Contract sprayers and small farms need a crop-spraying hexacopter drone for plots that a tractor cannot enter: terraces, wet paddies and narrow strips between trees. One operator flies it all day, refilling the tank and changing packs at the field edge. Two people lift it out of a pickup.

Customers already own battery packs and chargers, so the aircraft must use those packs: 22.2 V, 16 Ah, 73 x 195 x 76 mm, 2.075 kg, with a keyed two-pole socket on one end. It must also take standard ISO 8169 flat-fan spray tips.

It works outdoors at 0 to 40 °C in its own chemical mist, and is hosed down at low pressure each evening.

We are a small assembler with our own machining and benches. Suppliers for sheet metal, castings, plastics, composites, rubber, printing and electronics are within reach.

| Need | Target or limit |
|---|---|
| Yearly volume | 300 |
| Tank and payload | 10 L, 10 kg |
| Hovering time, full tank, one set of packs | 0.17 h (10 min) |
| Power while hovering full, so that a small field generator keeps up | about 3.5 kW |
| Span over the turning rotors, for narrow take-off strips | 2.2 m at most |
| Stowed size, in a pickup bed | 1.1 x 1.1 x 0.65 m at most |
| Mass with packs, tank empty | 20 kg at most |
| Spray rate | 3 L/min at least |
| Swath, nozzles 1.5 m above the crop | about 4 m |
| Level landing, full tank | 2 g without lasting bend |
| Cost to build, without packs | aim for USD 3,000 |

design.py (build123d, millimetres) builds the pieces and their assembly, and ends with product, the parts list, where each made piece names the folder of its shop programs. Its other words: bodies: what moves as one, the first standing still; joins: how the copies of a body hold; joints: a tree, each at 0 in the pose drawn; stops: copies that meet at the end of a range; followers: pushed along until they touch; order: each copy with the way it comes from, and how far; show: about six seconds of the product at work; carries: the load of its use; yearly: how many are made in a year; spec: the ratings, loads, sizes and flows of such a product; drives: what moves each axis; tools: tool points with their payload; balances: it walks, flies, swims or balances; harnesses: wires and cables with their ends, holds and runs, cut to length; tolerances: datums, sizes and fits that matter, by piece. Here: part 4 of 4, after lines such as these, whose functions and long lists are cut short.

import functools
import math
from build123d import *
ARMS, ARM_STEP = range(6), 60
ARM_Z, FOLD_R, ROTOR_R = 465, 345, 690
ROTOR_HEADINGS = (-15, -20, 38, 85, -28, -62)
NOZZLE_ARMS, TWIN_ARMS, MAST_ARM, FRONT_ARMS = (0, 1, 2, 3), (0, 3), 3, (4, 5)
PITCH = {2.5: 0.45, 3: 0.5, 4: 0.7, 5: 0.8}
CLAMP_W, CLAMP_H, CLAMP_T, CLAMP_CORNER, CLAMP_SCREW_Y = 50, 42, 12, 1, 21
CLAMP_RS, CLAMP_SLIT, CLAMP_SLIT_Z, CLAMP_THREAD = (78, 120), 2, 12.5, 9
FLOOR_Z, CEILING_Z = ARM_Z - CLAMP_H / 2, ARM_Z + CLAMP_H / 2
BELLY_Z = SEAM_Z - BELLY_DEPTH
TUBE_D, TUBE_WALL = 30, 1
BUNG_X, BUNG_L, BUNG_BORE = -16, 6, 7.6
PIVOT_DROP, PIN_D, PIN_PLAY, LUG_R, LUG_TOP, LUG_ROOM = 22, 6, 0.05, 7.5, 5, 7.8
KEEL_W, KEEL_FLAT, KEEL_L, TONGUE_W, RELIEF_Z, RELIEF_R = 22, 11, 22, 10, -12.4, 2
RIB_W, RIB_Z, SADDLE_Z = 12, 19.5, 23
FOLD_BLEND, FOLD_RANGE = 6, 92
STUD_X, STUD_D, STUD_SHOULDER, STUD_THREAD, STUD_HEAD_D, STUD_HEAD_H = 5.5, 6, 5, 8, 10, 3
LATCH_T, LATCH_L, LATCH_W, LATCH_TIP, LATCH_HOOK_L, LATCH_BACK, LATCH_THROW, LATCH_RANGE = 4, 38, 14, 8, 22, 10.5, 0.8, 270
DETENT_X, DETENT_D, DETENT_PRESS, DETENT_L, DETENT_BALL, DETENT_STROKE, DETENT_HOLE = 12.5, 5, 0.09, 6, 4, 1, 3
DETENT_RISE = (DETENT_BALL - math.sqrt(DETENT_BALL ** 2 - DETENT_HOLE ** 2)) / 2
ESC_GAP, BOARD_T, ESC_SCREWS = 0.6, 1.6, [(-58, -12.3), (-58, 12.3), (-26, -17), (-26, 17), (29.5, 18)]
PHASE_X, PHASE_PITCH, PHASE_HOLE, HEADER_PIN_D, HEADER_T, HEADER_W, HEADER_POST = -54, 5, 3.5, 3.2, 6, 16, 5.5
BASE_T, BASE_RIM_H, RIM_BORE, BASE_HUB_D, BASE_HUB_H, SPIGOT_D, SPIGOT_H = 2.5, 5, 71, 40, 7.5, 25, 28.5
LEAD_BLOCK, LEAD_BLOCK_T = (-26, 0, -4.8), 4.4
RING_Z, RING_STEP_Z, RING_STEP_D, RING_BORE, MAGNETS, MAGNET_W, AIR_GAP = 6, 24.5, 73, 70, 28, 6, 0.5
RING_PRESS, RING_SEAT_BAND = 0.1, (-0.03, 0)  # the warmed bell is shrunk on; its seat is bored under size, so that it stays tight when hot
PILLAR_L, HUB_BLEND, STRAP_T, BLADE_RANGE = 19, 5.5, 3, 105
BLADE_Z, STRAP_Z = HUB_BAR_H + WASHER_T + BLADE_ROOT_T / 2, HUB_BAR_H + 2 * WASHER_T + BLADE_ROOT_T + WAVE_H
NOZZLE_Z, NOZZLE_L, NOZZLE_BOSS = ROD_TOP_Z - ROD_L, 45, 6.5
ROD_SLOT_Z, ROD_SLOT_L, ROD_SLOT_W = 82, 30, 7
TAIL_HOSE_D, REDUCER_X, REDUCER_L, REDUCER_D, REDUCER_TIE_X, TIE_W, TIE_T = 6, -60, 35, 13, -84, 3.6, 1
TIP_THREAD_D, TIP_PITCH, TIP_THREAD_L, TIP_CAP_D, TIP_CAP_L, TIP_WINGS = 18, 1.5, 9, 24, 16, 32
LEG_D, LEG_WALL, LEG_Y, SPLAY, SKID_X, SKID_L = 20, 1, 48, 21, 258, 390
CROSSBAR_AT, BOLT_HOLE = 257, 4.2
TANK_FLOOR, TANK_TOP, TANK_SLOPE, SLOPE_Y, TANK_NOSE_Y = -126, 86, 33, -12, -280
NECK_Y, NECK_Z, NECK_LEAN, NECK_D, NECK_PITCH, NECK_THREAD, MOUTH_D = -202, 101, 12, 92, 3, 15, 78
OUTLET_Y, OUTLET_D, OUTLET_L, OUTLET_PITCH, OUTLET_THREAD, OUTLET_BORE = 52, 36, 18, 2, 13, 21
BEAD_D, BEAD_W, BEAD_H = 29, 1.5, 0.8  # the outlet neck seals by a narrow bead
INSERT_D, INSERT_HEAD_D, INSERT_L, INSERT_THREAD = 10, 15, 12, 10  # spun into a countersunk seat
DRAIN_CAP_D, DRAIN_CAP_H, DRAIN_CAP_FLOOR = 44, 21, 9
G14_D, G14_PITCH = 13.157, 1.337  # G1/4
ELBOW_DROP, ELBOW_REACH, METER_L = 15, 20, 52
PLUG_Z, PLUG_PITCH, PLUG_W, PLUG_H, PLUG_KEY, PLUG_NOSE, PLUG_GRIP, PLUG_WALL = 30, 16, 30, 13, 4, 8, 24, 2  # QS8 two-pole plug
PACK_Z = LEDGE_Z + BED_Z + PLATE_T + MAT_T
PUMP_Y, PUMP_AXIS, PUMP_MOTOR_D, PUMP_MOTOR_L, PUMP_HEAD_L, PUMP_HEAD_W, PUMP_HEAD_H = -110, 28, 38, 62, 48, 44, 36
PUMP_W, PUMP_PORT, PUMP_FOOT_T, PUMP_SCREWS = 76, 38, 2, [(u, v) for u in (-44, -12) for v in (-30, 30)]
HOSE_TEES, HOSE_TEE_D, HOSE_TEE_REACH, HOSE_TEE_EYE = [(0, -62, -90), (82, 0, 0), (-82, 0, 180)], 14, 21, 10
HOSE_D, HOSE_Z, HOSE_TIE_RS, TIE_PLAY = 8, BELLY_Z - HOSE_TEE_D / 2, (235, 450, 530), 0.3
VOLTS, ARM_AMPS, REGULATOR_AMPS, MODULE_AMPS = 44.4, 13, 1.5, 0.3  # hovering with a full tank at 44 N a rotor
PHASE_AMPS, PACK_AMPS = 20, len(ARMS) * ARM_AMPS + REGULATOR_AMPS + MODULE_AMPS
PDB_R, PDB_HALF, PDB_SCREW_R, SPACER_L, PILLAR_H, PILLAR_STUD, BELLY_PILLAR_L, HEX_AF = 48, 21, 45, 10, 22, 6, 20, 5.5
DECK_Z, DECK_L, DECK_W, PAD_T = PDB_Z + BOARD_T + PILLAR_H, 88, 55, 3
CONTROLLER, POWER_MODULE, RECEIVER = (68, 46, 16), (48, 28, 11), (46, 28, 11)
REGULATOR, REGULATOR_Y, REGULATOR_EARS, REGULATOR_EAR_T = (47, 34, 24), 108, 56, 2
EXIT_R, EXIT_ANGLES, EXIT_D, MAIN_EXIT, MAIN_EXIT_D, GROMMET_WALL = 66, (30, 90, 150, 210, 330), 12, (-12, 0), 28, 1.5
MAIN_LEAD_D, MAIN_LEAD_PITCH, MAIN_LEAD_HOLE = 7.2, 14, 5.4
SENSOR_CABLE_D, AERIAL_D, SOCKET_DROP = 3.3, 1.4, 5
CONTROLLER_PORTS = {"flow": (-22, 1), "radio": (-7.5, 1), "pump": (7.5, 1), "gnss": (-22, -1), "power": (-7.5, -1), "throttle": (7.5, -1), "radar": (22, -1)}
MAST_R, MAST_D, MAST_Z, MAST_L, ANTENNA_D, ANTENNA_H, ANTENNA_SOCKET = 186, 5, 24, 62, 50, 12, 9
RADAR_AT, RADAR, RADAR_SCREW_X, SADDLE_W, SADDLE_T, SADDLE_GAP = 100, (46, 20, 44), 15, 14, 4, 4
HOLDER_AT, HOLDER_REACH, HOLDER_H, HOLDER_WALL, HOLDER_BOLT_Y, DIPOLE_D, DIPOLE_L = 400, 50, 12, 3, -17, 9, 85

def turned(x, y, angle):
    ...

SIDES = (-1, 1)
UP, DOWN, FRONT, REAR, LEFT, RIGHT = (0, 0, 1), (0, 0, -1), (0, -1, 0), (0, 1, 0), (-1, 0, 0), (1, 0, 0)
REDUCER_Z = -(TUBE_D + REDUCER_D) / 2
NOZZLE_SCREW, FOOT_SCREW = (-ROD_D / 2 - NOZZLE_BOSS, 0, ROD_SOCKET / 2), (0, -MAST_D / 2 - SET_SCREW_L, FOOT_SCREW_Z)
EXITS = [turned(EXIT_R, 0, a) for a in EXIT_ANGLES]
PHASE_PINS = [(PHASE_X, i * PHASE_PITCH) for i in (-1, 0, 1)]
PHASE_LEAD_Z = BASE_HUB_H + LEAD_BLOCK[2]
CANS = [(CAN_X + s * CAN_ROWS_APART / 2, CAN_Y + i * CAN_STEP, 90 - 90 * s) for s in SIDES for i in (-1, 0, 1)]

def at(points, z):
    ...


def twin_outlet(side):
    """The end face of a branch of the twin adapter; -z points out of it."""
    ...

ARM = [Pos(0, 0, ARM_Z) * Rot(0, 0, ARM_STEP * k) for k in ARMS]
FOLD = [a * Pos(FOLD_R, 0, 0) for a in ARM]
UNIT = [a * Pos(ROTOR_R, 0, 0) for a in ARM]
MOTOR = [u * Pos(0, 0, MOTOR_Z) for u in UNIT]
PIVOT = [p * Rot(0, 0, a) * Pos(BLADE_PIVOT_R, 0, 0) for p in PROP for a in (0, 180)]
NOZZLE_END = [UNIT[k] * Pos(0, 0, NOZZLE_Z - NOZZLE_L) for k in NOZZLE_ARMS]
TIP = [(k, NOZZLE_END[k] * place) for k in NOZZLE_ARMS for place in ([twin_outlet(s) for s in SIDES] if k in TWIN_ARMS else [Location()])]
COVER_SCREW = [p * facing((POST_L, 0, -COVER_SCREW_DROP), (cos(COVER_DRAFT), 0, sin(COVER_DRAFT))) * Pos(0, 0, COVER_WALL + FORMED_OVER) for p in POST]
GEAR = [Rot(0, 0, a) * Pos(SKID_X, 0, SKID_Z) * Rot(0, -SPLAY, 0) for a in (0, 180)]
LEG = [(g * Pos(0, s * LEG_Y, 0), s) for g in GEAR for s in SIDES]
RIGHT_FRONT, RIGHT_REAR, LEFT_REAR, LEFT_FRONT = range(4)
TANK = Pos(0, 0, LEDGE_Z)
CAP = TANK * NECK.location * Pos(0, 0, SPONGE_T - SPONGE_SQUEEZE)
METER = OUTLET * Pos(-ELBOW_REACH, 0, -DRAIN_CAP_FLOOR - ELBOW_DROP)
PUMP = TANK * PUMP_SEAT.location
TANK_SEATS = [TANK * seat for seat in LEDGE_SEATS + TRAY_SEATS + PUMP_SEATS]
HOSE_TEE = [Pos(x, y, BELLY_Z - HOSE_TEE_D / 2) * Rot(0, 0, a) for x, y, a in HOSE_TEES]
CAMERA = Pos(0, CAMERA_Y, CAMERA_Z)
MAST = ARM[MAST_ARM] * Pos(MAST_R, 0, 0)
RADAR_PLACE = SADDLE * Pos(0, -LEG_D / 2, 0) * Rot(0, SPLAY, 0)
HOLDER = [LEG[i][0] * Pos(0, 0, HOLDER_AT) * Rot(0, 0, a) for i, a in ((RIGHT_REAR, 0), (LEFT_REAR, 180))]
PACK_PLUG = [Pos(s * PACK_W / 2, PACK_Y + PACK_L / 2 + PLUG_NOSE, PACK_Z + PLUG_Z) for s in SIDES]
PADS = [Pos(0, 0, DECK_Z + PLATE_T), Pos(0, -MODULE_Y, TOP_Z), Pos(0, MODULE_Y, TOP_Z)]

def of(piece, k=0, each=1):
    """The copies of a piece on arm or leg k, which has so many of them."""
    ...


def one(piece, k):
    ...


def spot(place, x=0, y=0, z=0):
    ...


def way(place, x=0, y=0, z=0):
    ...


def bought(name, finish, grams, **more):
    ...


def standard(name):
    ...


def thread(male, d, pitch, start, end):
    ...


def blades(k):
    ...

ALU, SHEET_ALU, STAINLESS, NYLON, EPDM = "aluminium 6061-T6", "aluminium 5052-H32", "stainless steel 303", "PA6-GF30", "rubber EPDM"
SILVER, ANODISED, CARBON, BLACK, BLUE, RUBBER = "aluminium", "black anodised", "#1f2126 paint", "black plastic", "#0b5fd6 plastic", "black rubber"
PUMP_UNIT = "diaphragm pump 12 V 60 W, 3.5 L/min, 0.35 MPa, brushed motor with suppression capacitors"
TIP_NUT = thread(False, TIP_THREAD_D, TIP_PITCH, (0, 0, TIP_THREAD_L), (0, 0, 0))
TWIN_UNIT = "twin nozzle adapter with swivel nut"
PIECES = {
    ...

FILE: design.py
    "Pump rotor": bought(PUMP_UNIT, "steel", 90),
    "Pump valve cover": bought(PUMP_UNIT, "#f0c010 plastic", 10),
    "Flow meter": bought("pulse flow meter 0.2-6 L/min, 5 V, 8 mm stem and push-in outlet", BLACK, 25, material="acetal (POM)"),
    "Outlet elbow": bought("swivel push-in elbow G1/4 with O-ring, for 8 mm", BLACK, 15, material="acetal (POM)", threads=[thread(True, G14_D, G14_PITCH, (0, 0, 0), (0, 0, DRAIN_CAP_FLOOR - 1))]),
    "Strainer": bought("suction strainer 20 x 34, 50 mesh", "stainless steel", 6, material="stainless steel 316"),
    "Vent valve": bought("push-in tank breather, 6 mm", RUBBER, 1, material=EPDM),
    "Hose tee": bought("push-in tee 8 mm with mounting eyes", BLACK, 10, material="acetal (POM)"),
    "Nozzle body": bought("nozzle body with anti-drip valve and 12 mm rod socket", BLACK, 28, material=NYLON,
                          threads=[thread(True, TIP_THREAD_D, TIP_PITCH, (0, 0, TIP_THREAD_L + 3 - NOZZLE_L), (0, 0, -NOZZLE_L)), thread(False, 3, PITCH[3], NOZZLE_SCREW, spot(Pos(NOZZLE_SCREW), NOZZLE_BOSS))]),
    "Hose reducer": bought("push-in reducing union 8 to 6 mm", BLACK, 5, material="acetal (POM)"),
    "Reducer tie": bought("cable tie 3.6 x 150", BLACK, 0.6, material="PA6", flexible=True),
    "Twin nut": bought(TWIN_UNIT, BLACK, 3, material="acetal (POM)", threads=[TIP_NUT]),
    "Twin adapter": bought(TWIN_UNIT, BLACK, 10, material="acetal (POM)",
                           threads=[thread(True, TIP_THREAD_D, TIP_PITCH, spot(twin_outlet(s), z=TIP_THREAD_L + 1), spot(twin_outlet(s))) for s in SIDES]),
    "Spray tip": bought("flat-fan spray tip 80-015", "#10a860 plastic", 1.3, material="acetal (POM)"),
    "Tip cap": bought("winged nozzle cap", "#10a860 plastic", 6, material="acetal (POM)", threads=[TIP_NUT]),
    "Tank insert": bought("blind spin-weld tank insert with a tapered head and a brass M5 thread", "brass", 3, material="HDPE", threads=[thread(False, 5, PITCH[5], (0, 0, 0), (0, 0, -INSERT_THREAD))]),
    "Filler neck": bought("spin-weld filler neck 92 x 3", "#eeeae4 plastic", 30, material="HDPE", threads=[thread(True, NECK_D, NECK_PITCH, (0, 0, 0), (0, 0, -NECK_THREAD))]),
    "Outlet neck": bought("spin-weld drain neck 36 x 2 with a sealing bead", "#eeeae4 plastic", 13, material="HDPE", threads=[thread(True, OUTLET_D, OUTLET_PITCH, (0, 0, BEAD_H - OUTLET_L), (0, 0, OUTLET_THREAD - OUTLET_L))]),
    "Skid plug": bought("rubber tube plug for 20 x 1", RUBBER, 3, material=EPDM),
    "Edge trim": bought("grommet strip for 2 mm sheet, 425 long", RUBBER, 6, material=EPDM),
    "Plate grommet": bought("grommet for a 12 hole in 2 mm", RUBBER, 0.5, material=EPDM),
    "Belly grommet": bought("grommet for a 12 hole in 1.6 mm", RUBBER, 0.5, material=EPDM),
    "Main plate grommet": bought("grommet for a 28 hole in 2 mm", RUBBER, 1.2, material=EPDM),
    "Main belly grommet": bought("grommet for a 28 hole in 1.6 mm", RUBBER, 1.2, material=EPDM),
    "Board spacer": bought("aluminium hex spacer M3 x 10", SILVER, 0.5, material=ALU, threads=[thread(False, 3, PITCH[3], (0, 0, SPACER_L), (0, 0, 0))]),
    "Belly pillar": bought("aluminium hex spacer M3 x 20", SILVER, 1, material=ALU, threads=[thread(False, 3, PITCH[3], (0, 0, BELLY_PILLAR_L), (0, 0, 0))]),
    "Deck pillar": bought("aluminium hex spacer M3 x 22, male and female", SILVER, 1.4, material=ALU,
                          threads=[thread(False, 3, PITCH[3], (0, 0, PILLAR_H), (0, 0, PILLAR_STUD)), thread(True, 3, PITCH[3], (0, 0, 0), (0, 0, -PILLAR_STUD))]),
    # Screws on or near covers, caps and fittings have a nylon patch, as liquid thread lock can crack their plastics.
    **dict.fromkeys(["Canopy screw", "Belly screw", "Camera screw", "Lamp screw", "Nozzle locating screw"], standard("ISO7380 M3x8 with a nylon locking patch")),
    "Mast set screw": standard("ISO4026 M3x6 with a nylon locking patch"),
    "Mount pinch screw": standard("ISO7380 M3x16 with a nylon locking patch"),
    "Hose tee screw": standard("ISO7380 M3x20 with a nylon locking patch"),
    "Tank screw": standard("ISO7380 M5x10 with a nylon locking patch"),
    **dict.fromkeys(["Spacer screw", "Fork locating screw", "Tongue locating screw"], standard("ISO7380 M3x6 thread lock")),
    **dict.fromkeys(["Post screw", "Pillar screw", "Deck screw", "Arm stop screw", "Boot screw", "Socket screw"], standard("ISO7380 M3x8 thread lock")),
    **dict.fromkeys(["Lower clamp screw", "Upper clamp screw"], standard("ISO7380 M3x10 thread lock")),
    **dict.fromkeys(["Fork pinch screw", "Tongue pinch screw"], standard("ISO4762 M3x12 thread lock")),
    "Box screw": standard("ISO4762 M3x22 thread lock"),
    "Hood screw": standard("ISO4762 M3x20 thread lock"),
    "Stud screw": standard("ISO7380 M4x16 thread lock"),
    "Root pinch screw": standard("ISO7380 M3x16 thread lock"),
    "Board screw": standard("ISO4762 M2.5x4 thread lock"),
    "Hub screw": standard("ISO4762 M3x8 thread lock"),
    "Pivot screw": standard("ISO4762 M4x20 thread lock"),
    "Motor screw": standard("ISO10642 M4x12 thread lock"),
    "Radar screw": standard("ISO4762 M3x30 thread lock"),
    "Floor screw": standard("ISO7380 M3x10"),
    **dict.fromkeys(["Mast pinch screw", "Holder screw"], standard("ISO7380 M3x16")),
    "Leg bolt": standard("ISO7380 M4x30"),
    "Tee bolt": standard("ISO7380 M4x35"),
    "Tab bolt": standard("ISO7380 M4x40"),
    "Mast socket nut": standard("ISO4032 M3"),
    **dict.fromkeys(["Floor nut", "Mast nut", "Holder nut"], standard("ISO10511 M3")),
    **dict.fromkeys(["Leg nut", "Tee nut", "Tab nut"], standard("ISO10511 M4")),
}

OUTER_ARM = {"Fold tongue": 1, "Tongue pinch screw": 1, "Tongue locating screw": 1, "Latch stud": 1, "Stud screw": 1, "Detent body": 1, "Outer tube": 1, "Cable bung": 1,
             "Motor clamp": 1, "Clamp pin": 1, "Mount pinch screw": 3, "Link capacitor": len(CANS), "Phase header": 1, "Way sealant": 1, "Board potting": 1, "Hood sealant": 1,
             "Controller box": 1, "Thermal pad": 1, "Speed controller board": 1, "Board screw": len(ESC_SCREWS), "Box lid": 1, "Box screw": 4, "Lead hood": 1, "Hood screw": 2,
             "Lamp board": 1, "Lamp cap": 1, "Lamp screw": 2, "Motor base": 1, "Motor screw": 4, "Stator": 1, "Bearing outer ring": 2}
DROP = {"Boot plate": 1, "Rod boot": 1, "Boot screw": 2, "Drop rod": 1, "Nozzle body": 1, "Nozzle locating screw": 1, "Hose reducer": 1, "Reducer tie": 1}
SPINNING = {"Motor bell": 1, "Magnet ring": 1, "Motor shaft": 1, "Snap ring": 1, "Bearing inner ring": 2, "Propeller hub": 1, "Hub screw": 4,
            "Pivot bush": 2, "Friction washer": 4, "Blade wave washer": 2, "Hub top plate": 1, "Pivot screw": 2}


def copies(counts, k):
    return [copy for piece, each in counts.items() for copy in of(piece, k, each)]


def twin(k):
    return copies({"Twin adapter": 1, "Twin nut": 1}, TWIN_ARMS.index(k)) if k in TWIN_ARMS else []


def stowed(k):
    """The joints that move before arm k folds: the blades lie back along the arm, and the latch is turned aside."""
    across = (90 + ARM_STEP * k - ROTOR_HEADINGS[k] + 180) % 360 - 180
    return {f"rotor {k + 1}": across, f"blade {k + 1}a": 90, f"blade {k + 1}b": -90, f"latch {k + 1}": 120}


SEAM_STRIPS = of("Seam strip", each=len(ARMS) - 1) + of("Nose strip", each=2)
BODIES = {"frame": ["Lower plate-1"], "pump rotor": ["Pump rotor-1"], "filler cap": ["Filler cap-1", "Filler gasket-1", "Vent valve-1"]}
JOINTS = [
    {"name": "pump", "type": "hinge", "on": "frame", "moves": "pump rotor", "at": spot(PUMP, z=PUMP_AXIS), "axis": way(PUMP, x=1)},
    {"name": "filler cap", "type": "screw", "on": "frame", "moves": "filler cap", "at": spot(CAP), "axis": way(CAP, z=1), "pitch": NECK_PITCH, "range": [0, 1800], "comes_out": True},
]
DRIVES = [{"joint": "pump", "by": ["Pump-1", "Pump rotor-1"], "rated": 0.12, "peak": 0.3, "speed": 18000}]
STOPS = []
JOINS = [
    *[[insert, "Tank-1", "weld"] for insert in [*of("Tank insert", each=len(TANK_SEATS)), "Filler neck-1", "Outlet neck-1"]],  # the maker spin-welds necks and inserts to the tank
    *[[grommet, "Lower plate-1", "snap"] for grommet in [*of("Plate grommet", each=len(EXITS)), "Main plate grommet-1"]],
    *[[grommet, "Belly cover-1", "snap"] for grommet in [*of("Belly grommet", each=len(EXITS)), "Main belly grommet-1"]],
    ["Edge trim-1", "Upper plate-1", "snap"], ["Camera seal-1", "Camera-1", "press"], *[[strip, "Belly cover-1", "glue"] for strip in SEAM_STRIPS],
    *[join for i, leg in enumerate((RIGHT_REAR, LEFT_REAR)) for join in ([one("Aerial holder", i), one("Leg", leg), "clamp"], [one("Dipole", i), one("Aerial holder", i), "glue"])],
    *[[one("Battery plug", i), one("Battery", i), "press"] for i in range(2)],  # its two sprung contacts grip
    ["Damping pad-1", "Avionics deck-1", "glue"], ["Damping pad-2", "Upper plate-1", "glue"], ["Damping pad-3", "Upper plate-1", "glue"],  # the pads are self-adhesive on both sides
    ["Flight controller-1", "Damping pad-1", "glue"], ["Power module-1", "Damping pad-2", "glue"], ["Receiver-1", "Damping pad-3", "glue"],
    ["Mast foot-1", one("Inner arm", MAST_ARM), "clamp"], ["GNSS antenna-1", "Mast-1", "glue"],
    *[[one(piece, i), one("Skid", i // 2), "press"] for piece in ("Skid sleeve", "Skid plug") for i in range(len(LEG))],
    ["Radar saddle-1", one("Leg", RIGHT_FRONT), "clamp"],
    ["Filler gasket-1", "Filler cap-1", "press"], ["Vent valve-1", "Filler cap-1", "snap"],
    ["Strainer-1", "Outlet gasket-1", "press"],
    ["Flow meter-1", "Outlet elbow-1", "press"],  # the elbow's toothed collet and O-ring grip the stem
    ["Battery mat-1", "Battery tray-1", "glue"], *[[pack, "Battery mat-1", "rests"] for pack in of("Battery", each=2)],
    *[[strap, pack, "tie"] for strap in ("Pack band-1", "Battery strap-1") for pack in of("Battery", each=2)],
    *[["Battery strap-1", bar, "tie"] for bar in of("Cross bar", each=2)],  # strap and band close by hook and loop
    *[[one(first, k), one(second, k), how] for k in NOZZLE_ARMS for first, second, how in (
        ("Rod boot", "Boot plate", "overmould"), ("Drop rod", "Rod boot", "glue"), ("Reducer tie", "Outer tube", "tie"), ("Reducer tie", "Hose reducer", "tie"))],
]
for k in ARMS:
    n = k + 1
    nozzle = [*copies(DROP, k), *twin(k), *(one(piece, i) for piece in ("Spray tip", "Tip cap") for i, (arm, _) in enumerate(TIP) if arm == k)] if k in NOZZLE_ARMS else []
    BODIES |= {f"arm {n}": copies(OUTER_ARM, k) + nozzle, f"latch {n}": of("Latch", k), f"detent {n}": of("Detent ball", k), f"rotor {n}": copies(SPINNING, k)}
    JOINTS += [
        {"name": f"latch {n}", "type": "hinge", "on": "frame", "moves": f"latch {n}", "at": spot(FOLD[k], -STUD_X, 0, SADDLE_Z), "axis": UP, "range": [0, LATCH_RANGE],
         "holds_by": [one("Latch wave washer", k), one("Latch", k)]},
        {"name": f"fold {n}", "type": "hinge", "on": "frame", "moves": f"arm {n}", "at": spot(FOLD[k], z=-PIVOT_DROP), "axis": way(FOLD[k], y=1), "range": [0, FOLD_RANGE],
         "after": stowed(k), "holds_by": [one("Latch", k), one("Latch stud", k)]},
        {"name": f"detent {n}", "type": "slide", "on": f"arm {n}", "moves": f"detent {n}", "at": spot(FOLD[k], DETENT_X, 0, SADDLE_Z - DETENT_BALL / 2), "axis": UP,
         "range": [round(-DETENT_RISE - PIN_PLAY, 2), round(DETENT_STROKE - DETENT_RISE, 2)]},
        {"name": f"rotor {n}", "type": "hinge", "on": f"arm {n}", "moves": f"rotor {n}", "at": spot(MOTOR[k], z=SPIGOT_H / 2), "axis": UP},
    ]
    # Hovering with a full tank takes 44 N and 1.26 N m at 4000 rpm, or 46.4 N and 1.33 N m at the pessimistic mass; 82 N take 2.4 N m at 5500 rpm.
    DRIVES.append({"joint": f"rotor {n}", "by": [one("Stator", k), one("Magnet ring", k)], "rated": 1.6, "peak": 2.5, "speed": 36000})
    STOPS += [{"joint": f"fold {n}", "at": angle, "between": [one("Fold tongue", k), one("Fold fork", k)]} for angle in (0, FOLD_RANGE)]
    for i, side in enumerate("ab"):
        BODIES[f"blade {n}{side}"] = [blades(k)[i]]
        JOINTS.append({"name": f"blade {n}{side}", "type": "hinge", "on": f"rotor {n}", "moves": f"blade {n}{side}", "at": spot(PIVOT[2 * k + i], z=BLADE_Z), "axis": UP,
                       "range": [-BLADE_RANGE, BLADE_RANGE], "holds_by": [of("Friction washer", 2 * k + i, 2)[1], blades(k)[i]]})
    JOINS += [
        *[[clamp, one("Inner arm", k), "clamp"] for clamp in of("Root clamp", k, 2) + of("Fold fork", k)],
        *[[one(clamp, k), one("Outer tube", k), "clamp"] for clamp in ("Fold tongue", "Motor clamp")],
        [one("Arm seal", k), one("Inner arm", k), "press"], [one("Cable bung", k), one("Outer tube", k), "press"],
        [one("Stator", k), one("Motor base", k), "glue"], [one("Magnet ring", k), one("Motor bell", k), "press"], [one("Motor shaft", k), one("Motor bell", k), "press"],
        [one("Thermal pad", k), one("Controller box", k), "glue"],  # it is self-adhesive on one side
        [one("Detent body", k), one("Fold tongue", k), "press"], [one("Clamp pin", k), one("Motor clamp", k), "press"],
        *[[part, one("Speed controller board", k), "solder"] for part in of("Link capacitor", k, len(CANS)) + of("Phase header", k)],
        *[[one(fill, k), one(wall, k), "glue"] for fill, wall in (("Way sealant", "Controller box"), ("Board potting", "Controller box"), ("Hood sealant", "Box lid"))],
        *[[outer, one("Motor base", k), "glue"] for outer in of("Bearing outer ring", k, 2)],
        *[[inner, one("Motor shaft", k), "press"] for inner in of("Bearing inner ring", k, 2)],  # a j5 push fit, kept by the circlip and the bell's nose
    ]


# ---- Order of assembly
def put(names, side=UP, travel=30):
    return {"put": [names] if isinstance(names, str) else list(names), "from": list(side), "travel": travel}


def group(name, first, *steps):
    return {"group": name, "steps": [{"put": [first]}, *steps]}


def pour(piece, k):
    return {"put": of(piece, k), "in_place": "poured"}


def arm_groups(k):
    n = k + 1
    out, back, left, right = way(ARM[k], x=1), way(ARM[k], x=-1), way(ARM[k], y=1), way(ARM[k], y=-1)
    lower, upper = zip(of("Bearing outer ring", k, 2), of("Bearing inner ring", k, 2))
    inner_clamp, outer_clamp = of("Root clamp", k, 2)
    mast = [put("Mast foot-1", out, 170), put("Mast pinch screw-1", left), put("Mast nut-1", right)] if k == MAST_ARM else []
    return [
        # Each bearing is pressed on by its inner ring, with the shaft's head on the anvil; its outer ring slips into the base and is bonded.
        group(f"bell {n}", one("Motor bell", k), put(of("Motor shaft", k), UP, 40), put(of("Magnet ring", k), DOWN), put(upper, DOWN)),
        group(f"motor {n}", one("Motor base", k), put(of("Stator", k)), put(f"@bell {n}", UP, 40), put(lower, DOWN),
              put(of("Snap ring", k), DOWN, 10), put(of("Box lid", k), DOWN), put(of("Motor screw", k, 4), DOWN)),
        group(f"lamp {n}", one("Lamp cap", k), put(of("Lamp board", k), back, 10)),
        group(f"board {n}", one("Speed controller board", k), put(of("Phase header", k)), put(of("Link capacitor", k, len(CANS)))),
        group(f"drive {n}", one("Controller box", k), put(of("Thermal pad", k)), put(f"@board {n}"), put(of("Board screw", k, len(ESC_SCREWS))), pour("Way sealant", k), pour("Board potting", k),
              put(f"@motor {n}"), pour("Hood sealant", k), put(of("Lead hood", k), UP, 40), put(of("Hood screw", k, 2), UP, 50), put(of("Motor clamp", k), DOWN), put(of("Box screw", k, 4), DOWN, 70),
              put(f"@lamp {n}", out), put(of("Lamp screw", k, 2), out)),
        group(f"arm {n}", one("Inner arm", k), put(of("Arm seal", k), back, 80), put(outer_clamp, back, 65), put(inner_clamp, back), *mast,
              put(of("Fold fork", k), out, 40), put(of("Fork locating screw", k) + of("Fork pinch screw", k)),
              put(of("Fold tongue", k), out), put(of("Fold washer", k, 2), DOWN), put(of("Fold pin", k), right, 40), put(of("Pin clip", k), DOWN, 15),
              put(of("Outer tube", k), out, 40), put(of("Cable bung", k), out, 45), put(of("Tongue locating screw", k) + of("Tongue pinch screw", k)),
              put(of("Detent body", k) + of("Detent ball", k)), put(of("Latch", k)), put(of("Latch wave washer", k)), put(of("Latch pivot screw", k) + of("Latch stud", k)), put(of("Stud screw", k)),
              put(f"@drive {n}", out, 90), put(of("Clamp pin", k), left), put(of("Mount pinch screw", k, 3), left, 50)),
    ]


def nozzle_steps(k):
    return [group(f"boot {k + 1}", one("Boot plate", k), put(of("Rod boot", k), DOWN), put(of("Drop rod", k), DOWN)),
            put(f"@boot {k + 1}", DOWN), put(of("Boot screw", k, 2), DOWN), put(of("Hose reducer", k), DOWN), {"put": of("Reducer tie", k), "in_place": "tied"},
            put(of("Nozzle body", k), DOWN), put(of("Nozzle locating screw", k), way(ARM[k], x=-1))]


def gear_group(i):
    """A side frame is laid into its four inner tee halves, then closed by the outer ones."""
    out, inward, halves = way(GEAR[i], x=1), way(GEAR[i], x=-1), of("Tee half", i, 8)
    ends = [put(one(piece, 2 * i + j), way(GEAR[i], y=s), 140) for piece in ("Skid sleeve", "Skid plug") for j, s in enumerate(SIDES)]
    return group(f"side frame {i + 1}", one("Skid", i), put(halves[0::4], inward), put(of("Leg", i, 2), out), put(halves[1::4], inward), put(of("Cross bar", i), out),
                 put(halves[2::4] + halves[3::4], out), put(of("Tee bolt", i, 4) + of("Tab bolt", i, 4), out, 45), put(of("Tank tab", i, 2), inward),
                 put(of("Tee nut", i, 4) + of("Tab nut", i, 4), inward, 11), *ends, put(of("Aerial holder", i), way(GEAR[i], z=1), 60),
                 put(of("Holder screw", i), out), put(of("Holder nut", i), inward), put(of("Dipole", i), way(GEAR[i], z=1), 95))


INSERTS, TANK_SCREWS = of("Tank insert", each=len(TANK_SEATS)), of("Tank screw", each=len(TANK_SEATS))
ORDER = [
    {"put": ["Lower plate-1"]},
    put([*of("Plate grommet", each=len(EXITS)), "Main plate grommet-1"]),
    put(of("Belly pillar", each=8) + of("Leg socket", each=4), DOWN), put(of("Pillar screw", each=8) + of("Socket screw", each=16)),
    put(of("Board spacer", each=4)), put(of("Spacer screw", each=4), DOWN), put("Distribution board-1"), put(of("Deck pillar", each=4)),
    {"group": "camera", "steps": [{"put": ["Camera-1", "Camera lens-1", *of("Camera lamp", each=2)]}, put("Camera seal-1", REAR), put("Camera bracket-1", REAR), put(of("Camera screw", each=2), REAR)]},
    put("@camera"), put("Pump regulator-1"), put(of("Floor screw", each=4), UP, 40), put(of("Floor nut", each=4), DOWN),
    *[step for k in ARMS for step in (*arm_groups(k), put(f"@arm {k + 1}", UP, 60), put(of("Lower clamp screw", k, 4), DOWN))],
    put("Avionics deck-1"), put(of("Deck screw", each=4)),
    group("upper plate", "Upper plate-1", put("Edge trim-1"), put(of("Canopy post", each=4), DOWN), put(of("Post screw", each=8))),
    put("@upper plate", UP, 60), put(of("Upper clamp screw", each=12) + of("Root pinch screw", each=12) + of("Arm stop screw", each=6)),
    put(of("Damping pad", each=3)), put(["Flight controller-1", "Power module-1", "Receiver-1"]), put("Mast socket nut-1"), put("Mast-1"), put("Mast set screw-1", way(MAST, y=-1)), put("GNSS antenna-1"),
    group("belly", "Belly cover-1", put([*of("Belly grommet", each=len(EXITS)), "Main belly grommet-1"], DOWN), put(SEAM_STRIPS)),
    put("@belly", DOWN, 70), put(of("Belly screw", each=2) + of("Hose tee", each=3), DOWN), put(of("Hose tee screw", each=6), DOWN),
    *[step for i in range(2) for step in (gear_group(i), put(f"@side frame {i + 1}", way(GEAR[i], z=-1)))],
    *[put(one(piece, i), way(leg, y=side * s), travel) for piece, side, travel in (("Leg bolt", 1, 35), ("Leg nut", -1, 8)) for i, (leg, s) in enumerate(LEG)],
    group("tank", "Tank-1", put("Filler neck-1", way(CAP, z=1)), put("Outlet neck-1", DOWN),
          put(INSERTS[:6], UP, 20), put(INSERTS[6:], way(PUMP, z=1)), put("Battery tray-1"), put(TANK_SCREWS[4:6]), put("Battery mat-1"),
          put(["Pump-1", "Pump rotor-1", *of("Pump valve cover", each=2)], way(PUMP, z=1)), put(TANK_SCREWS[6:], way(PUMP, z=1))),
    {"put": ["@tank"], "path": [[0, 0, -75], [0, -260, 0]]},
    *[{"put": TANK_SCREWS[s + 1:s + 3], "path": [[0, 0, 50], [s * 150, 0, 0]]} for s in SIDES],
    group("outlet", "Outlet cap-1", put("Outlet gasket-1"), put("Strainer-1"), put("Outlet elbow-1", DOWN)),
    put("@outlet", DOWN, 40), put("Flow meter-1", LEFT),
    put("Height radar-1", FRONT), put("Radar saddle-1", REAR), put(of("Radar screw", each=2), REAR, 35),
    *[step for k in NOZZLE_ARMS for step in nozzle_steps(k)],
    *[put(twin(k), DOWN) for k in TWIN_ARMS], *[put(one(piece, i), way(p, z=-1), 25) for i, (_, p) in enumerate(TIP) for piece in ("Spray tip", "Tip cap")],
    put("Canopy-1", UP, 80), *[put(one("Canopy screw", i), way(p, z=1)) for i, p in enumerate(COVER_SCREW)],
    put(of("Propeller hub", each=6)), put(of("Hub screw", each=24) + of("Pivot bush", each=12)), put(of("Friction washer", each=24)[::2]),
    # Blades are paired to 0.1 g, and each rotor is balanced with its hub to ISO 21940 G6.3 by dabs of epoxy inside the bell
    put(of("Blade CW", each=6) + of("Blade CCW", each=6)), put(of("Friction washer", each=24)[1::2]), put(of("Blade wave washer", each=12)),
    put(of("Hub top plate", each=6)), put(of("Pivot screw", each=12)),
    group("filler cap", "Filler cap-1", put("Filler gasket-1", way(CAP, z=-1)), put("Vent valve-1", way(CAP, z=1))), put("@filler cap", way(CAP, z=1)),
    *[{"put": [pack], "path": [[0, 0, 13], [0, 260, 0]]} for pack in of("Battery", each=2)],
    {"put": ["Pack band-1"], "in_place": "tied"}, {"put": ["Battery strap-1"], "in_place": "tied"}, put(of("Battery plug", each=2), REAR),
]


# ---- Wires and hoses
def end(on, by, place, point, out, row=None, **more):
    return {"on": on, "by": by, "at": spot(place, *point), "out": way(place, *out), **({"row": way(place, *row)} if row else {}), **more}


def socket(board, ref, **more):
    return {"board": board, "ref": ref, **more}


def port(name, pins, family="JST GH"):
    x, side = CONTROLLER_PORTS[name]
    mouth = (x, side * (CONTROLLER[1] - 1) / 2, PAD_T + CONTROLLER[2] - SOCKET_DROP)
    return end("Flight controller-1", f"{family} {pins}", PADS[0], mouth, (0, side, 0), RIGHT, keyed="by the length and label of its lead")


def module_lead(name, x, by="lead"):
    """On the face of the power module or the receiver that looks toward the flight controller."""
    pad, size, side = {"Power module-1": (PADS[1], POWER_MODULE, 1), "Receiver-1": (PADS[2], RECEIVER, -1)}[name]
    return end(name, by, pad, (x, side * size[1] / 2, PAD_T + size[2] / 2), (0, side, 0), RIGHT)


def regulator_lead(x, z):
    return end("Pump regulator-1", "lead", Pos(0, REGULATOR_Y, FLOOR_Z), (x, -REGULATOR[1] / 2, z), FRONT, RIGHT)


def tie(to, place, point, along, **more):
    return {"tie": to, "at": spot(place, *point), "along": way(place, *along), **more}


def leg_tie(i, along, angle, d, **more):
    """A tie round leg i and a cable of diameter d, which lies at this angle from the leg's outer side."""
    return tie(one("Leg", i), LEG[i][0], (*turned((LEG_D + d) / 2 + TIE_PLAY, 0, angle), along), UP, **more)


def breakout(place, point, along=RIGHT):
    return {"at": spot(place, *point), "along": way(place, *along)}


def sealed(i, aside=0):
    """Sealant in the grommet by which a cable leaves the hub."""
    return {"by": "glue", "on": one("Plate grommet", i), **breakout(Pos(*EXITS[i], FLOOR_Z), (0, aside, 0), DOWN)}


def link(name, after, a, b, via, holds=None, wires=(), cable=None, cover=None):
    """A harness with two ends; wires are (net, pin at a, pin at b, size and colour, amps)."""
    run = ["a", *via, "b"]
    return {"name": name, "after": after, "ends": {"a": a, "b": b}, "holds": holds or {}, "runs": [{"via": run, "cover": cover} if cover else run],
            "wires": [[net, f"a.{first}", f"b.{second}", wire, amps] for net, first, second, wire, amps in wires],
            "cables": [{**cable, "from": "a", "to": "b"}] if cable else []}


def straight(size, amps, *cores):
    """Pin to like pin; cores are (net, colour)."""
    return [(net, pin, pin, f"{size} {colour}", amps) for pin, (net, colour) in enumerate(cores, 1)]


def sensor_cable(first, second, amps):
    cores = (("+5V", "red", amps), (first, "white", 0.02), (second, "yellow", 0.02), ("GND", "black", amps))
    return {"kind": "4x0.08 black twisted-pair cable", "d": SENSOR_CABLE_D, "cores": [[net, str(pin), str(pin), colour, load] for pin, (net, colour, load) in enumerate(cores, 1)]}


def hose(name, after, a, b, via, holds=None, d=HOSE_D):
    return link(name, after, a, b, via, holds, cable={"kind": "white PU hose", "d": d})


def tee_port(i, out):
    return end(one("Hose tee", i), "fitting", HOSE_TEE[i], Vector(out) * HOSE_TEE_REACH, out)


def arm_harnesses(k):
    n, unit, controller = k + 1, UNIT[k], one("Speed controller board", k)
    leads = {
        "name": f"Arm {n}", "after": f"@arm {n}",
        "ends": {"power": socket(PDB, f"J{11 + k}", keyed="alike, each faces its arm", fitted_in_place=True, after=of("Mount pinch screw", k, 3)[0]),
                 "throttle": socket(PDB, f"J{21 + k}", keyed="each faces its arm", fitted_in_place=True),
                 "feed": socket(controller, "J1", out=DOWN, after=controller), "pulse": socket(controller, "J2", out=DOWN, after=controller)},
        "holds": {"root": breakout(ARM[k], (CLAMP_RS[1] - CLAMP_T, 0, -4)), "tip": {"by": one("Cable bung", k), **breakout(unit, (BUNG_X, 0, 0))}},
        "runs": [["power", 41, "root"], ["throttle", 64, "root"], {"via": ["root", 600, spot(FOLD[k]), "tip"], "cover": "braid"},
                 ["tip", 50, spot(unit, 12, 0, 3), "feed"], ["tip", 63, spot(unit, 16, -6, -3), "pulse"]],
        "wires": [["VBAT", "power.2", "feed.1", "AWG14 silicone red", ARM_AMPS], ["GND>BATN", "power.1", "feed.2", "AWG14 silicone black", ARM_AMPS],
                  [f"THR{n}>THR", "throttle.1", "pulse.1", "AWG26 PTFE white", 0.005], ["GND>SGND", "throttle.2", "pulse.2", "AWG26 PTFE black", 0.005]],
    }
    root, post = LEAD_BLOCK[0] - LEAD_BLOCK_T / 2, PHASE_X + HEADER_PIN_D / 2
    return [
        leads,
        *[link(f"Motor {n}{phase}", f"@motor {n}", end(one("Stator", k), "lead", MOTOR[k], (root, y, PHASE_LEAD_Z), LEFT), end(one("Phase header", k), "solder", MOTOR[k], (post, y, PHASE_LEAD_Z), RIGHT),
               [23.4], wires=straight("AWG14 silicone", PHASE_AMPS, (f"PHASE_{phase}", colour))) for (_, y), phase, colour in zip(PHASE_PINS, "ABC", ("blue", "yellow", "orange"))],
        link(f"Lamp {n}", f"@lamp {n}", socket(controller, "J3", out=DOWN, after=controller), socket(one("Lamp board", k), "J1", out=way(unit, x=-1), after=one("Lamp board", k)),
             [45, spot(unit, 25, 6, 0)], wires=straight("AWG26 silicone", 0.07, ("+12V", "red"), ("GND", "black"))),
    ]


def nozzle_hoses(k):
    under = -(TUBE_D + HOSE_D) / 2 - TIE_PLAY
    tee, side = (1, 1) if k < 2 else (2, -1)
    start = tee_port(tee, RIGHT if k in TWIN_ARMS else (0, side, 0))
    hub = [] if k in TWIN_ARMS else [[side * 80, 90, HOSE_Z]]
    holds = {f"tie {i}": tie(one("Outer tube" if r > FOLD_R else "Inner arm", k), ARM[k], (r, 0, under), RIGHT) for i, r in enumerate(HOSE_TIE_RS, 1)}
    via = [196 if hub else 140, *hub, spot(ARM[k], 170, 0, -42), "tie 1", 219, spot(FOLD[k], 0, -KEEL_W / 2 - HOSE_D, -PIVOT_DROP), "tie 2", 80.5, "tie 3", 65.3]
    large, small = (end(one("Hose reducer", k), "fitting", UNIT[k], (x, 0, REDUCER_Z), out) for x, out in ((REDUCER_X - REDUCER_L, LEFT), (REDUCER_X, RIGHT)))
    inlet = end(one("Nozzle body", k), "fitting", UNIT[k], (0, 0, NOZZLE_Z), UP)
    tail = [178, *(spot(UNIT[k], x, 0, z) for x, z in ((-30, -34), (-13, -57), (-5.5, NOZZLE_Z + ROD_SLOT_Z), (0, -105)))]
    return [hose(f"Arm hose {k + 1}", one("Reducer tie", k), start, large, via, holds), hose(f"Nozzle hose {k + 1}", one("Reducer tie", k), small, inlet, tail, d=TAIL_HOSE_D)]


def aerial(name, i, side):
    x, y = EXITS[0]
    via = [122, [side * 40, 80, 501], [side * 50, 50, 496], "exit", 130, [side * x, y + 2, BELLY_Z], [side * 66, 55, 404], [side * 92, 92, 410]]
    root = end("Receiver-1", "U.FL", PADS[2], (side * (RECEIVER[0] / 2 - 5), 0, PAD_T + RECEIVER[2]), UP, exit=[side, 0, 0], keyed="alike, either serves")
    tip = end(one("Dipole", i), "lead", HOLDER[i], (0, HOLDER_REACH, HOLDER_H / 2 + HOLDER_WALL), UP)
    return link(name, "Radar screw-1", root, tip, via, {"exit": sealed(1 - side, 2.5)}, cable={"kind": "black coax", "d": AERIAL_D})


PDB, GROUND = "Distribution board-1", Location()
POLES = [end(one("Battery", i), "bullet", plug, (s * PLUG_PITCH / 2, PLUG_GRIP, 0), REAR, drawn=one("Battery plug", i), keyed="both contacts of a pack lie in one polarised housing", amps=110, mm2=16)
         for i, plug in enumerate(PACK_PLUG) for s in SIDES]
BELLY_EXITS = at(EXITS, BELLY_Z)
PUMP_PLUG = (LEG[LEFT_FRONT][0], (0, LEG_D / 2 + 4, 325))

# Rails
#   44.4 V, 80 A hovering at 44 N a rotor, 86 A at 46.4 N: two 6S packs -> a keyed plug each, joined by the fixed Series link -> AWG6 leads -> distribution board. Either plug is the isolator.
#     The two leads are twisted together as far as the plugs, which keeps their field off the compass.
#   44.4 V, 13 A (36 A peak) for each rotor: board J11-J16 -> Arm n -> speed controller -> Motor nA, B, C -> stator.
#     Its six link capacitors, 720 uF, bear 18 A of ripple; hovering makes 12 A.
#   12 V, 0.15 A in each speed controller: its step-down converter -> gate drivers, and Lamp n -> lamp board; 3.3 V from it for the chip.
#   12 V, 5 A: board J3 (4 A fuse) -> Regulator feed -> pump regulator -> Pump supply -> Pump lead -> pump.
#   5 V, 3 A: board J4 (2 A fuse) -> Module feed -> power module -> Controller supply -> flight controller -> receiver, camera and sensors.
# Signals, all at the flight controller
#   six throttles (Throttle -> board J2 -> J21-J26 -> Arm n), Pump control, Radio, GNSS, Radar and Flow meter; the camera's Video goes to the receiver.
#   pack current and voltage (the board's shunts and divider -> J5 -> Controller supply, pins 3 and 4): it warns at 43.2 V, comes home at 42.6 V and lands at 42 V.
#   Disarming, or the loss of the throttle pulses, stops motors and pump.
HARNESSES = [
    {"name": "Battery", "after": PDB,
     "ends": {"board": socket(PDB, "J1", out=DOWN), "plus": POLES[0], "minus": POLES[3]},
     "holds": {"exit": {"by": "glue", "on": "Main belly grommet-1", "after": "Belly screw-1", **breakout(Pos(*MAIN_EXIT, BELLY_Z), (-4.8, 0, 1), DOWN)},
               "leg": leg_tie(LEFT_REAR, 375, 180, 2 * MAIN_LEAD_D, after="Radar screw-1"), "fork": breakout(GROUND, (-104, 118, PACK_Z + PLUG_Z), REAR)},
     "runs": [["board", 34.5, "exit"],
              {"via": ["exit", 140, [-35, 12, 398], [-80, 40, 393], "leg", 88, [-112, 75, 334], "fork"], "cover": "twisted"},
              ["fork", 103, [-74, 152, 338], "plus"], ["fork", 205, [-74, 158, 346], [0, 160, 346], "minus"]],
     "wires": [["VBAT", "board.1", "plus.1", "AWG6 silicone red", PACK_AMPS], ["BATN", "board.2", "minus.1", "AWG6 silicone black", PACK_AMPS]]},
    link("Series link", "Battery plug-1", *POLES[1:3], [104, [0, 152, PACK_Z + PLUG_Z]], wires=straight("AWG6 silicone", PACK_AMPS, ("MID", "blue"))),
    *[harness for k in ARMS for harness in arm_harnesses(k)],
    link("Regulator feed", "Floor nut-1", socket(PDB, "J3"), regulator_lead(0, 18), [23], wires=straight("AWG20 silicone", REGULATOR_AMPS, ("GND", "black"), ("VPUMP", "red"))),
    link("Module feed", "Receiver-1", socket(PDB, "J4", after="Floor nut-1", keyed="by the length of its lead"), module_lead("Power module-1", 14, "XT30"), [78, [3, -80, 467], [9, -66, 479], [14, -50, 487]],
         wires=straight("AWG20 silicone", MODULE_AMPS, ("GND", "black"), ("VAUX", "red"))),
    {"name": "Controller supply", "after": "Receiver-1",
     "ends": {"module": module_lead("Power module-1", -14), "sense": socket(PDB, "J5", after="Floor nut-1", keyed="by the length of its lead"), "port": port("power", 6, "CLIK-Mate")},
     "runs": [["module", 55, [-11, -48, 503], "port"], ["sense", 60, [6, -27, 470], [-4, -37, 480], [-7, -38, 490], "port"]],
     "wires": [*([net, f"module.{lead}", f"port.{pin}", f"AWG26 {colour}", 1.05] for lead, (pin, net, colour) in enumerate(((1, "+5V", "red"), (2, "+5V", "red"), (5, "GND", "black"), (6, "GND", "black")), 1)),
               ["CURRENT", "sense.2", "port.3", "AWG26 white", 0.001], ["VOLTAGE", "sense.1", "port.4", "AWG26 yellow", 0.001]]},
    link("Throttle", "Receiver-1", socket(PDB, "J2"), port("throttle", 7), [45, [4, -37, 478], [7, -38, 490]],
         wires=straight("AWG28", 0.02, *((f"THR{n}", "white") for n in (6, 1, 2, 3, 4, 5)), ("GND", "black"))),
    link("Pump control", "Receiver-1", regulator_lead(9, 21), port("pump", 2), [78, [8, 60, 478]], wires=straight("AWG26", 0.01, ("PUMP", "white"), ("GND", "black")), cover="twisted"),
    link("Radio", "Receiver-1", module_lead("Receiver-1", -14), port("radio", 4), [55, [-11, 48, 503]],
         wires=straight("AWG26", 0.8, ("+5V", "red"), ("TX>RX", "white"), ("RX>TX", "yellow"), ("GND", "black"))),
    link("Video", "Receiver-1", end("Camera-1", "lead", CAMERA, (0, 0, 0), REAR), module_lead("Receiver-1", 4, "JST GH 4"),
         [145, [-4, -100, 469], [-5, -68, 479], [-1, -40, 498], "top", 74, [2, 40, 503]],
         {"top": {"by": "tape", "on": "Flight controller-1", **breakout(PADS[0], (0, 0, PAD_T + CONTROLLER[2] + SENSOR_CABLE_D / 2 + TIE_PLAY), REAR)}}, cable=sensor_cable("VIDEO", "LIGHTS", 0.6)),
    aerial("Right aerial", 0, 1),
    aerial("Left aerial", 1, -1),
    link("GNSS", "Radar screw-1", port("gnss", 4), end("GNSS antenna-1", "lead", MAST, (-8, 0, MAST_Z + MAST_L + 1), DOWN),
         [88, [-30, -44, 492], [-50, -38, 475], "exit", 100, BELLY_EXITS[3], [-76, -29, 403], "belly", 140, [-158, -26, 455], [-174, -12, 494], "mast", 34],
         {"exit": sealed(3), "belly": {"by": "tape", "on": "Belly cover-1", **breakout(GROUND, (-116, -26, BELLY_Z - SENSOR_CABLE_D / 2 - TIE_PLAY), LEFT)},
          "mast": tie("Mast-1", MAST, (-(MAST_D + SENSOR_CABLE_D) / 2 - TIE_PLAY, 0, 54), UP)}, cable=sensor_cable("CAN_H", "CAN_L", 0.1)),

    link("Radar", "Radar screw-1", port("radar", 4), end("Height radar-1", "lead", RADAR_PLACE, (-10, -RADAR[1] / 2, RADAR[2] / 2), UP),
         [88, [30, -44, 492], [50, -38, 475], "exit", 100, BELLY_EXITS[4], [76, -33, 400], "upper", 88, "middle", 114, spot(LEG[RIGHT_FRONT][0], 4, -18, CROSSBAR_AT), "lower", 68],
         {"exit": sealed(4)} | {name: leg_tie(RIGHT_FRONT, along, angle, SENSOR_CABLE_D) for name, along, angle in (("upper", 385, 180), ("middle", 300, 240), ("lower", 190, 270))},
         cable=sensor_cable("CAN_H", "CAN_L", 0.3)),
    link("Flow meter", "Radar screw-1", port("flow", 3), end("Flow meter-1", "lead", METER, (-28, 0, 11), UP, REAR),
         [82, [-28, 40, 492], [-50, 34, 475], "exit", 145, BELLY_EXITS[2], [-66, 48, 406], [-100, 66, 392], "upper", 70, "lower", 268, [-168, 66, 250], [-135, 60, 165], [-70, 54, 105]],
         {"exit": {**sealed(2, -2), "after": "Deck screw-1"}, "upper": leg_tie(LEFT_REAR, 362, 290, 2.4), "lower": leg_tie(LEFT_REAR, 295, 280, 2.4)}, straight("AWG26", 0.02, ("+5V", "red"), ("FLOW", "yellow"), ("GND", "black"))),
    link("Pump supply", "Radar screw-1", regulator_lead(0, 7), end(one("Leg", LEFT_FRONT), "XT30", *PUMP_PLUG, UP, RIGHT, mates="Pump lead.a", fitted_in_place=True),
         [32, [0, 76, 454], "exit", 245, BELLY_EXITS[1], [-15, 58, 406], [-60, -15, 408], [-95, -58, 398], "leg", 41], {"exit": {**sealed(1), "after": "Floor nut-1"}, "leg": leg_tie(LEFT_FRONT, 375, 90, 4)},
         straight("AWG18 silicone", 5, ("PUMP-", "black"), ("PUMP+", "red"))),
    link("Pump lead", "Radar screw-1", end(one("Leg", LEFT_FRONT), "XT30", *PUMP_PLUG, DOWN, RIGHT, mates="Pump supply.b"), end("Pump-1", "lead", PUMP, (PUMP_HEAD_L + 6, 14, PUMP_AXIS - 6), REAR, RIGHT),
         [23.5, "leg", 252, [-162, -70, 255], [-125, -125, 200], [-70, -162, 186]], {"leg": leg_tie(LEFT_FRONT, 292, 90, 4)}, straight("AWG18 silicone", 5, ("PUMP-", "black"), ("PUMP+", "red"))),
    hose("Suction hose", "Flow meter-1", end("Flow meter-1", "fitting", METER, (-METER_L, 0, 0), LEFT), end("Pump-1", "fitting", PUMP, (PUMP_PORT, PUMP_W / 2, PUMP_AXIS), REAR),
         [288, [-95, 47, 68], [-107, 20, 80], [-102, -20, 100], [-95, -90, 138], [-74, -146, 166]]),
    hose("Delivery hose", "Flow meter-1", end("Pump-1", "fitting", PUMP, (PUMP_PORT, -PUMP_W / 2, PUMP_AXIS), FRONT), tee_port(0, RIGHT),
         [285, [100, -150, 185], [148, -118, 235], [155, -85, 295], "leg", 208, [96, -82, 395], [64, -116, 404], [28, -126, 410], [4, -106, HOSE_Z]], {"leg": leg_tie(RIGHT_FRONT, 360, 290, HOSE_D)}),
    *[hose(name, "Hose tee screw-1", tee_port(0, (0, s, 0)), tee_port(i, (0, -s, 0)), [87, [s * 68, -52, HOSE_Z]]) for name, i, s in (("Right hose", 1, 1), ("Left hose", 2, -1))],
    *[each for k in NOZZLE_ARMS for each in nozzle_hoses(k)],
]

SHOW_TURNS = 1440
RUN = {f"rotor {k + 1}": -SHOW_TURNS if k % 2 else SHOW_TURNS for k in ARMS}
STOW = {joint: angle + RUN.get(joint, 0) for k in ARMS for joint, angle in stowed(k).items()}

product = {
    "name": "Agricultural spraying hexacopter drone, 10 L",
    "yearly": 300,
    "pieces": PIECES,
    "bodies": BODIES,
    "joins": JOINS,
    "tolerances": {"Motor bell": {"features": [{"at": [RING_STEP_D / 2, 0, (RING_STEP_Z + SPIGOT_H) / 2], "size": list(RING_SEAT_BAND)}]}},
    "joints": JOINTS,
    "stops": STOPS,
    "followers": [{"joint": f"detent {k + 1}", "between": [one("Detent ball", k), one("Latch", k)], "toward": 1} for k in ARMS],
    "drives": DRIVES,
    "balances": True,
    "tools": [{"on": "Tank-1", "at": spot(TANK, z=TANK_FLOOR), "payload_kg": 10}],
    "carries": [{"on": ["Tank-1"], "newtons": 100}],
    "harnesses": HARNESSES,
    "order": ORDER,
    "show": [
        {"light": True, "seconds": 0.3},
        {"move": {**RUN, "pump": SHOW_TURNS}, "seconds": 2.5, "steady": True},
        {"move": STOW, "seconds": 0.8},
        {"move": {f"fold {k + 1}": 90 for k in ARMS}, "seconds": 1.1},
        {"move": {f"fold {k + 1}": 0 for k in ARMS}, "seconds": 1.1},
        {"move": {joint: RUN.get(joint, 0) for joint in STOW}, "seconds": 0.7},
    ],
    "spec": {
        "grams": 16100,
        "volts": VOLTS, "watts": 3500, "run_hours": 0.17, "rpm": 4000, "use": "outdoor",
        "loads": [{"on": one("Motor bell", 0), "newtons": 82, "way": UP}, {"on": "Tank-1", "newtons": 320, "way": DOWN}],  # full thrust; full tank, pump and packs at 2 g
        "flows": [
            {"of": "water", "bar": 0, "in": spot(TANK), "out": spot(METER, 2 - METER_L), "bore": 4},
            {"of": "water", "bar": 3.5, "in": spot(UNIT[1], z=NOZZLE_Z - 2), "out": spot(NOZZLE_END[1], z=-5), "bore": 1},
        ],
    },
}
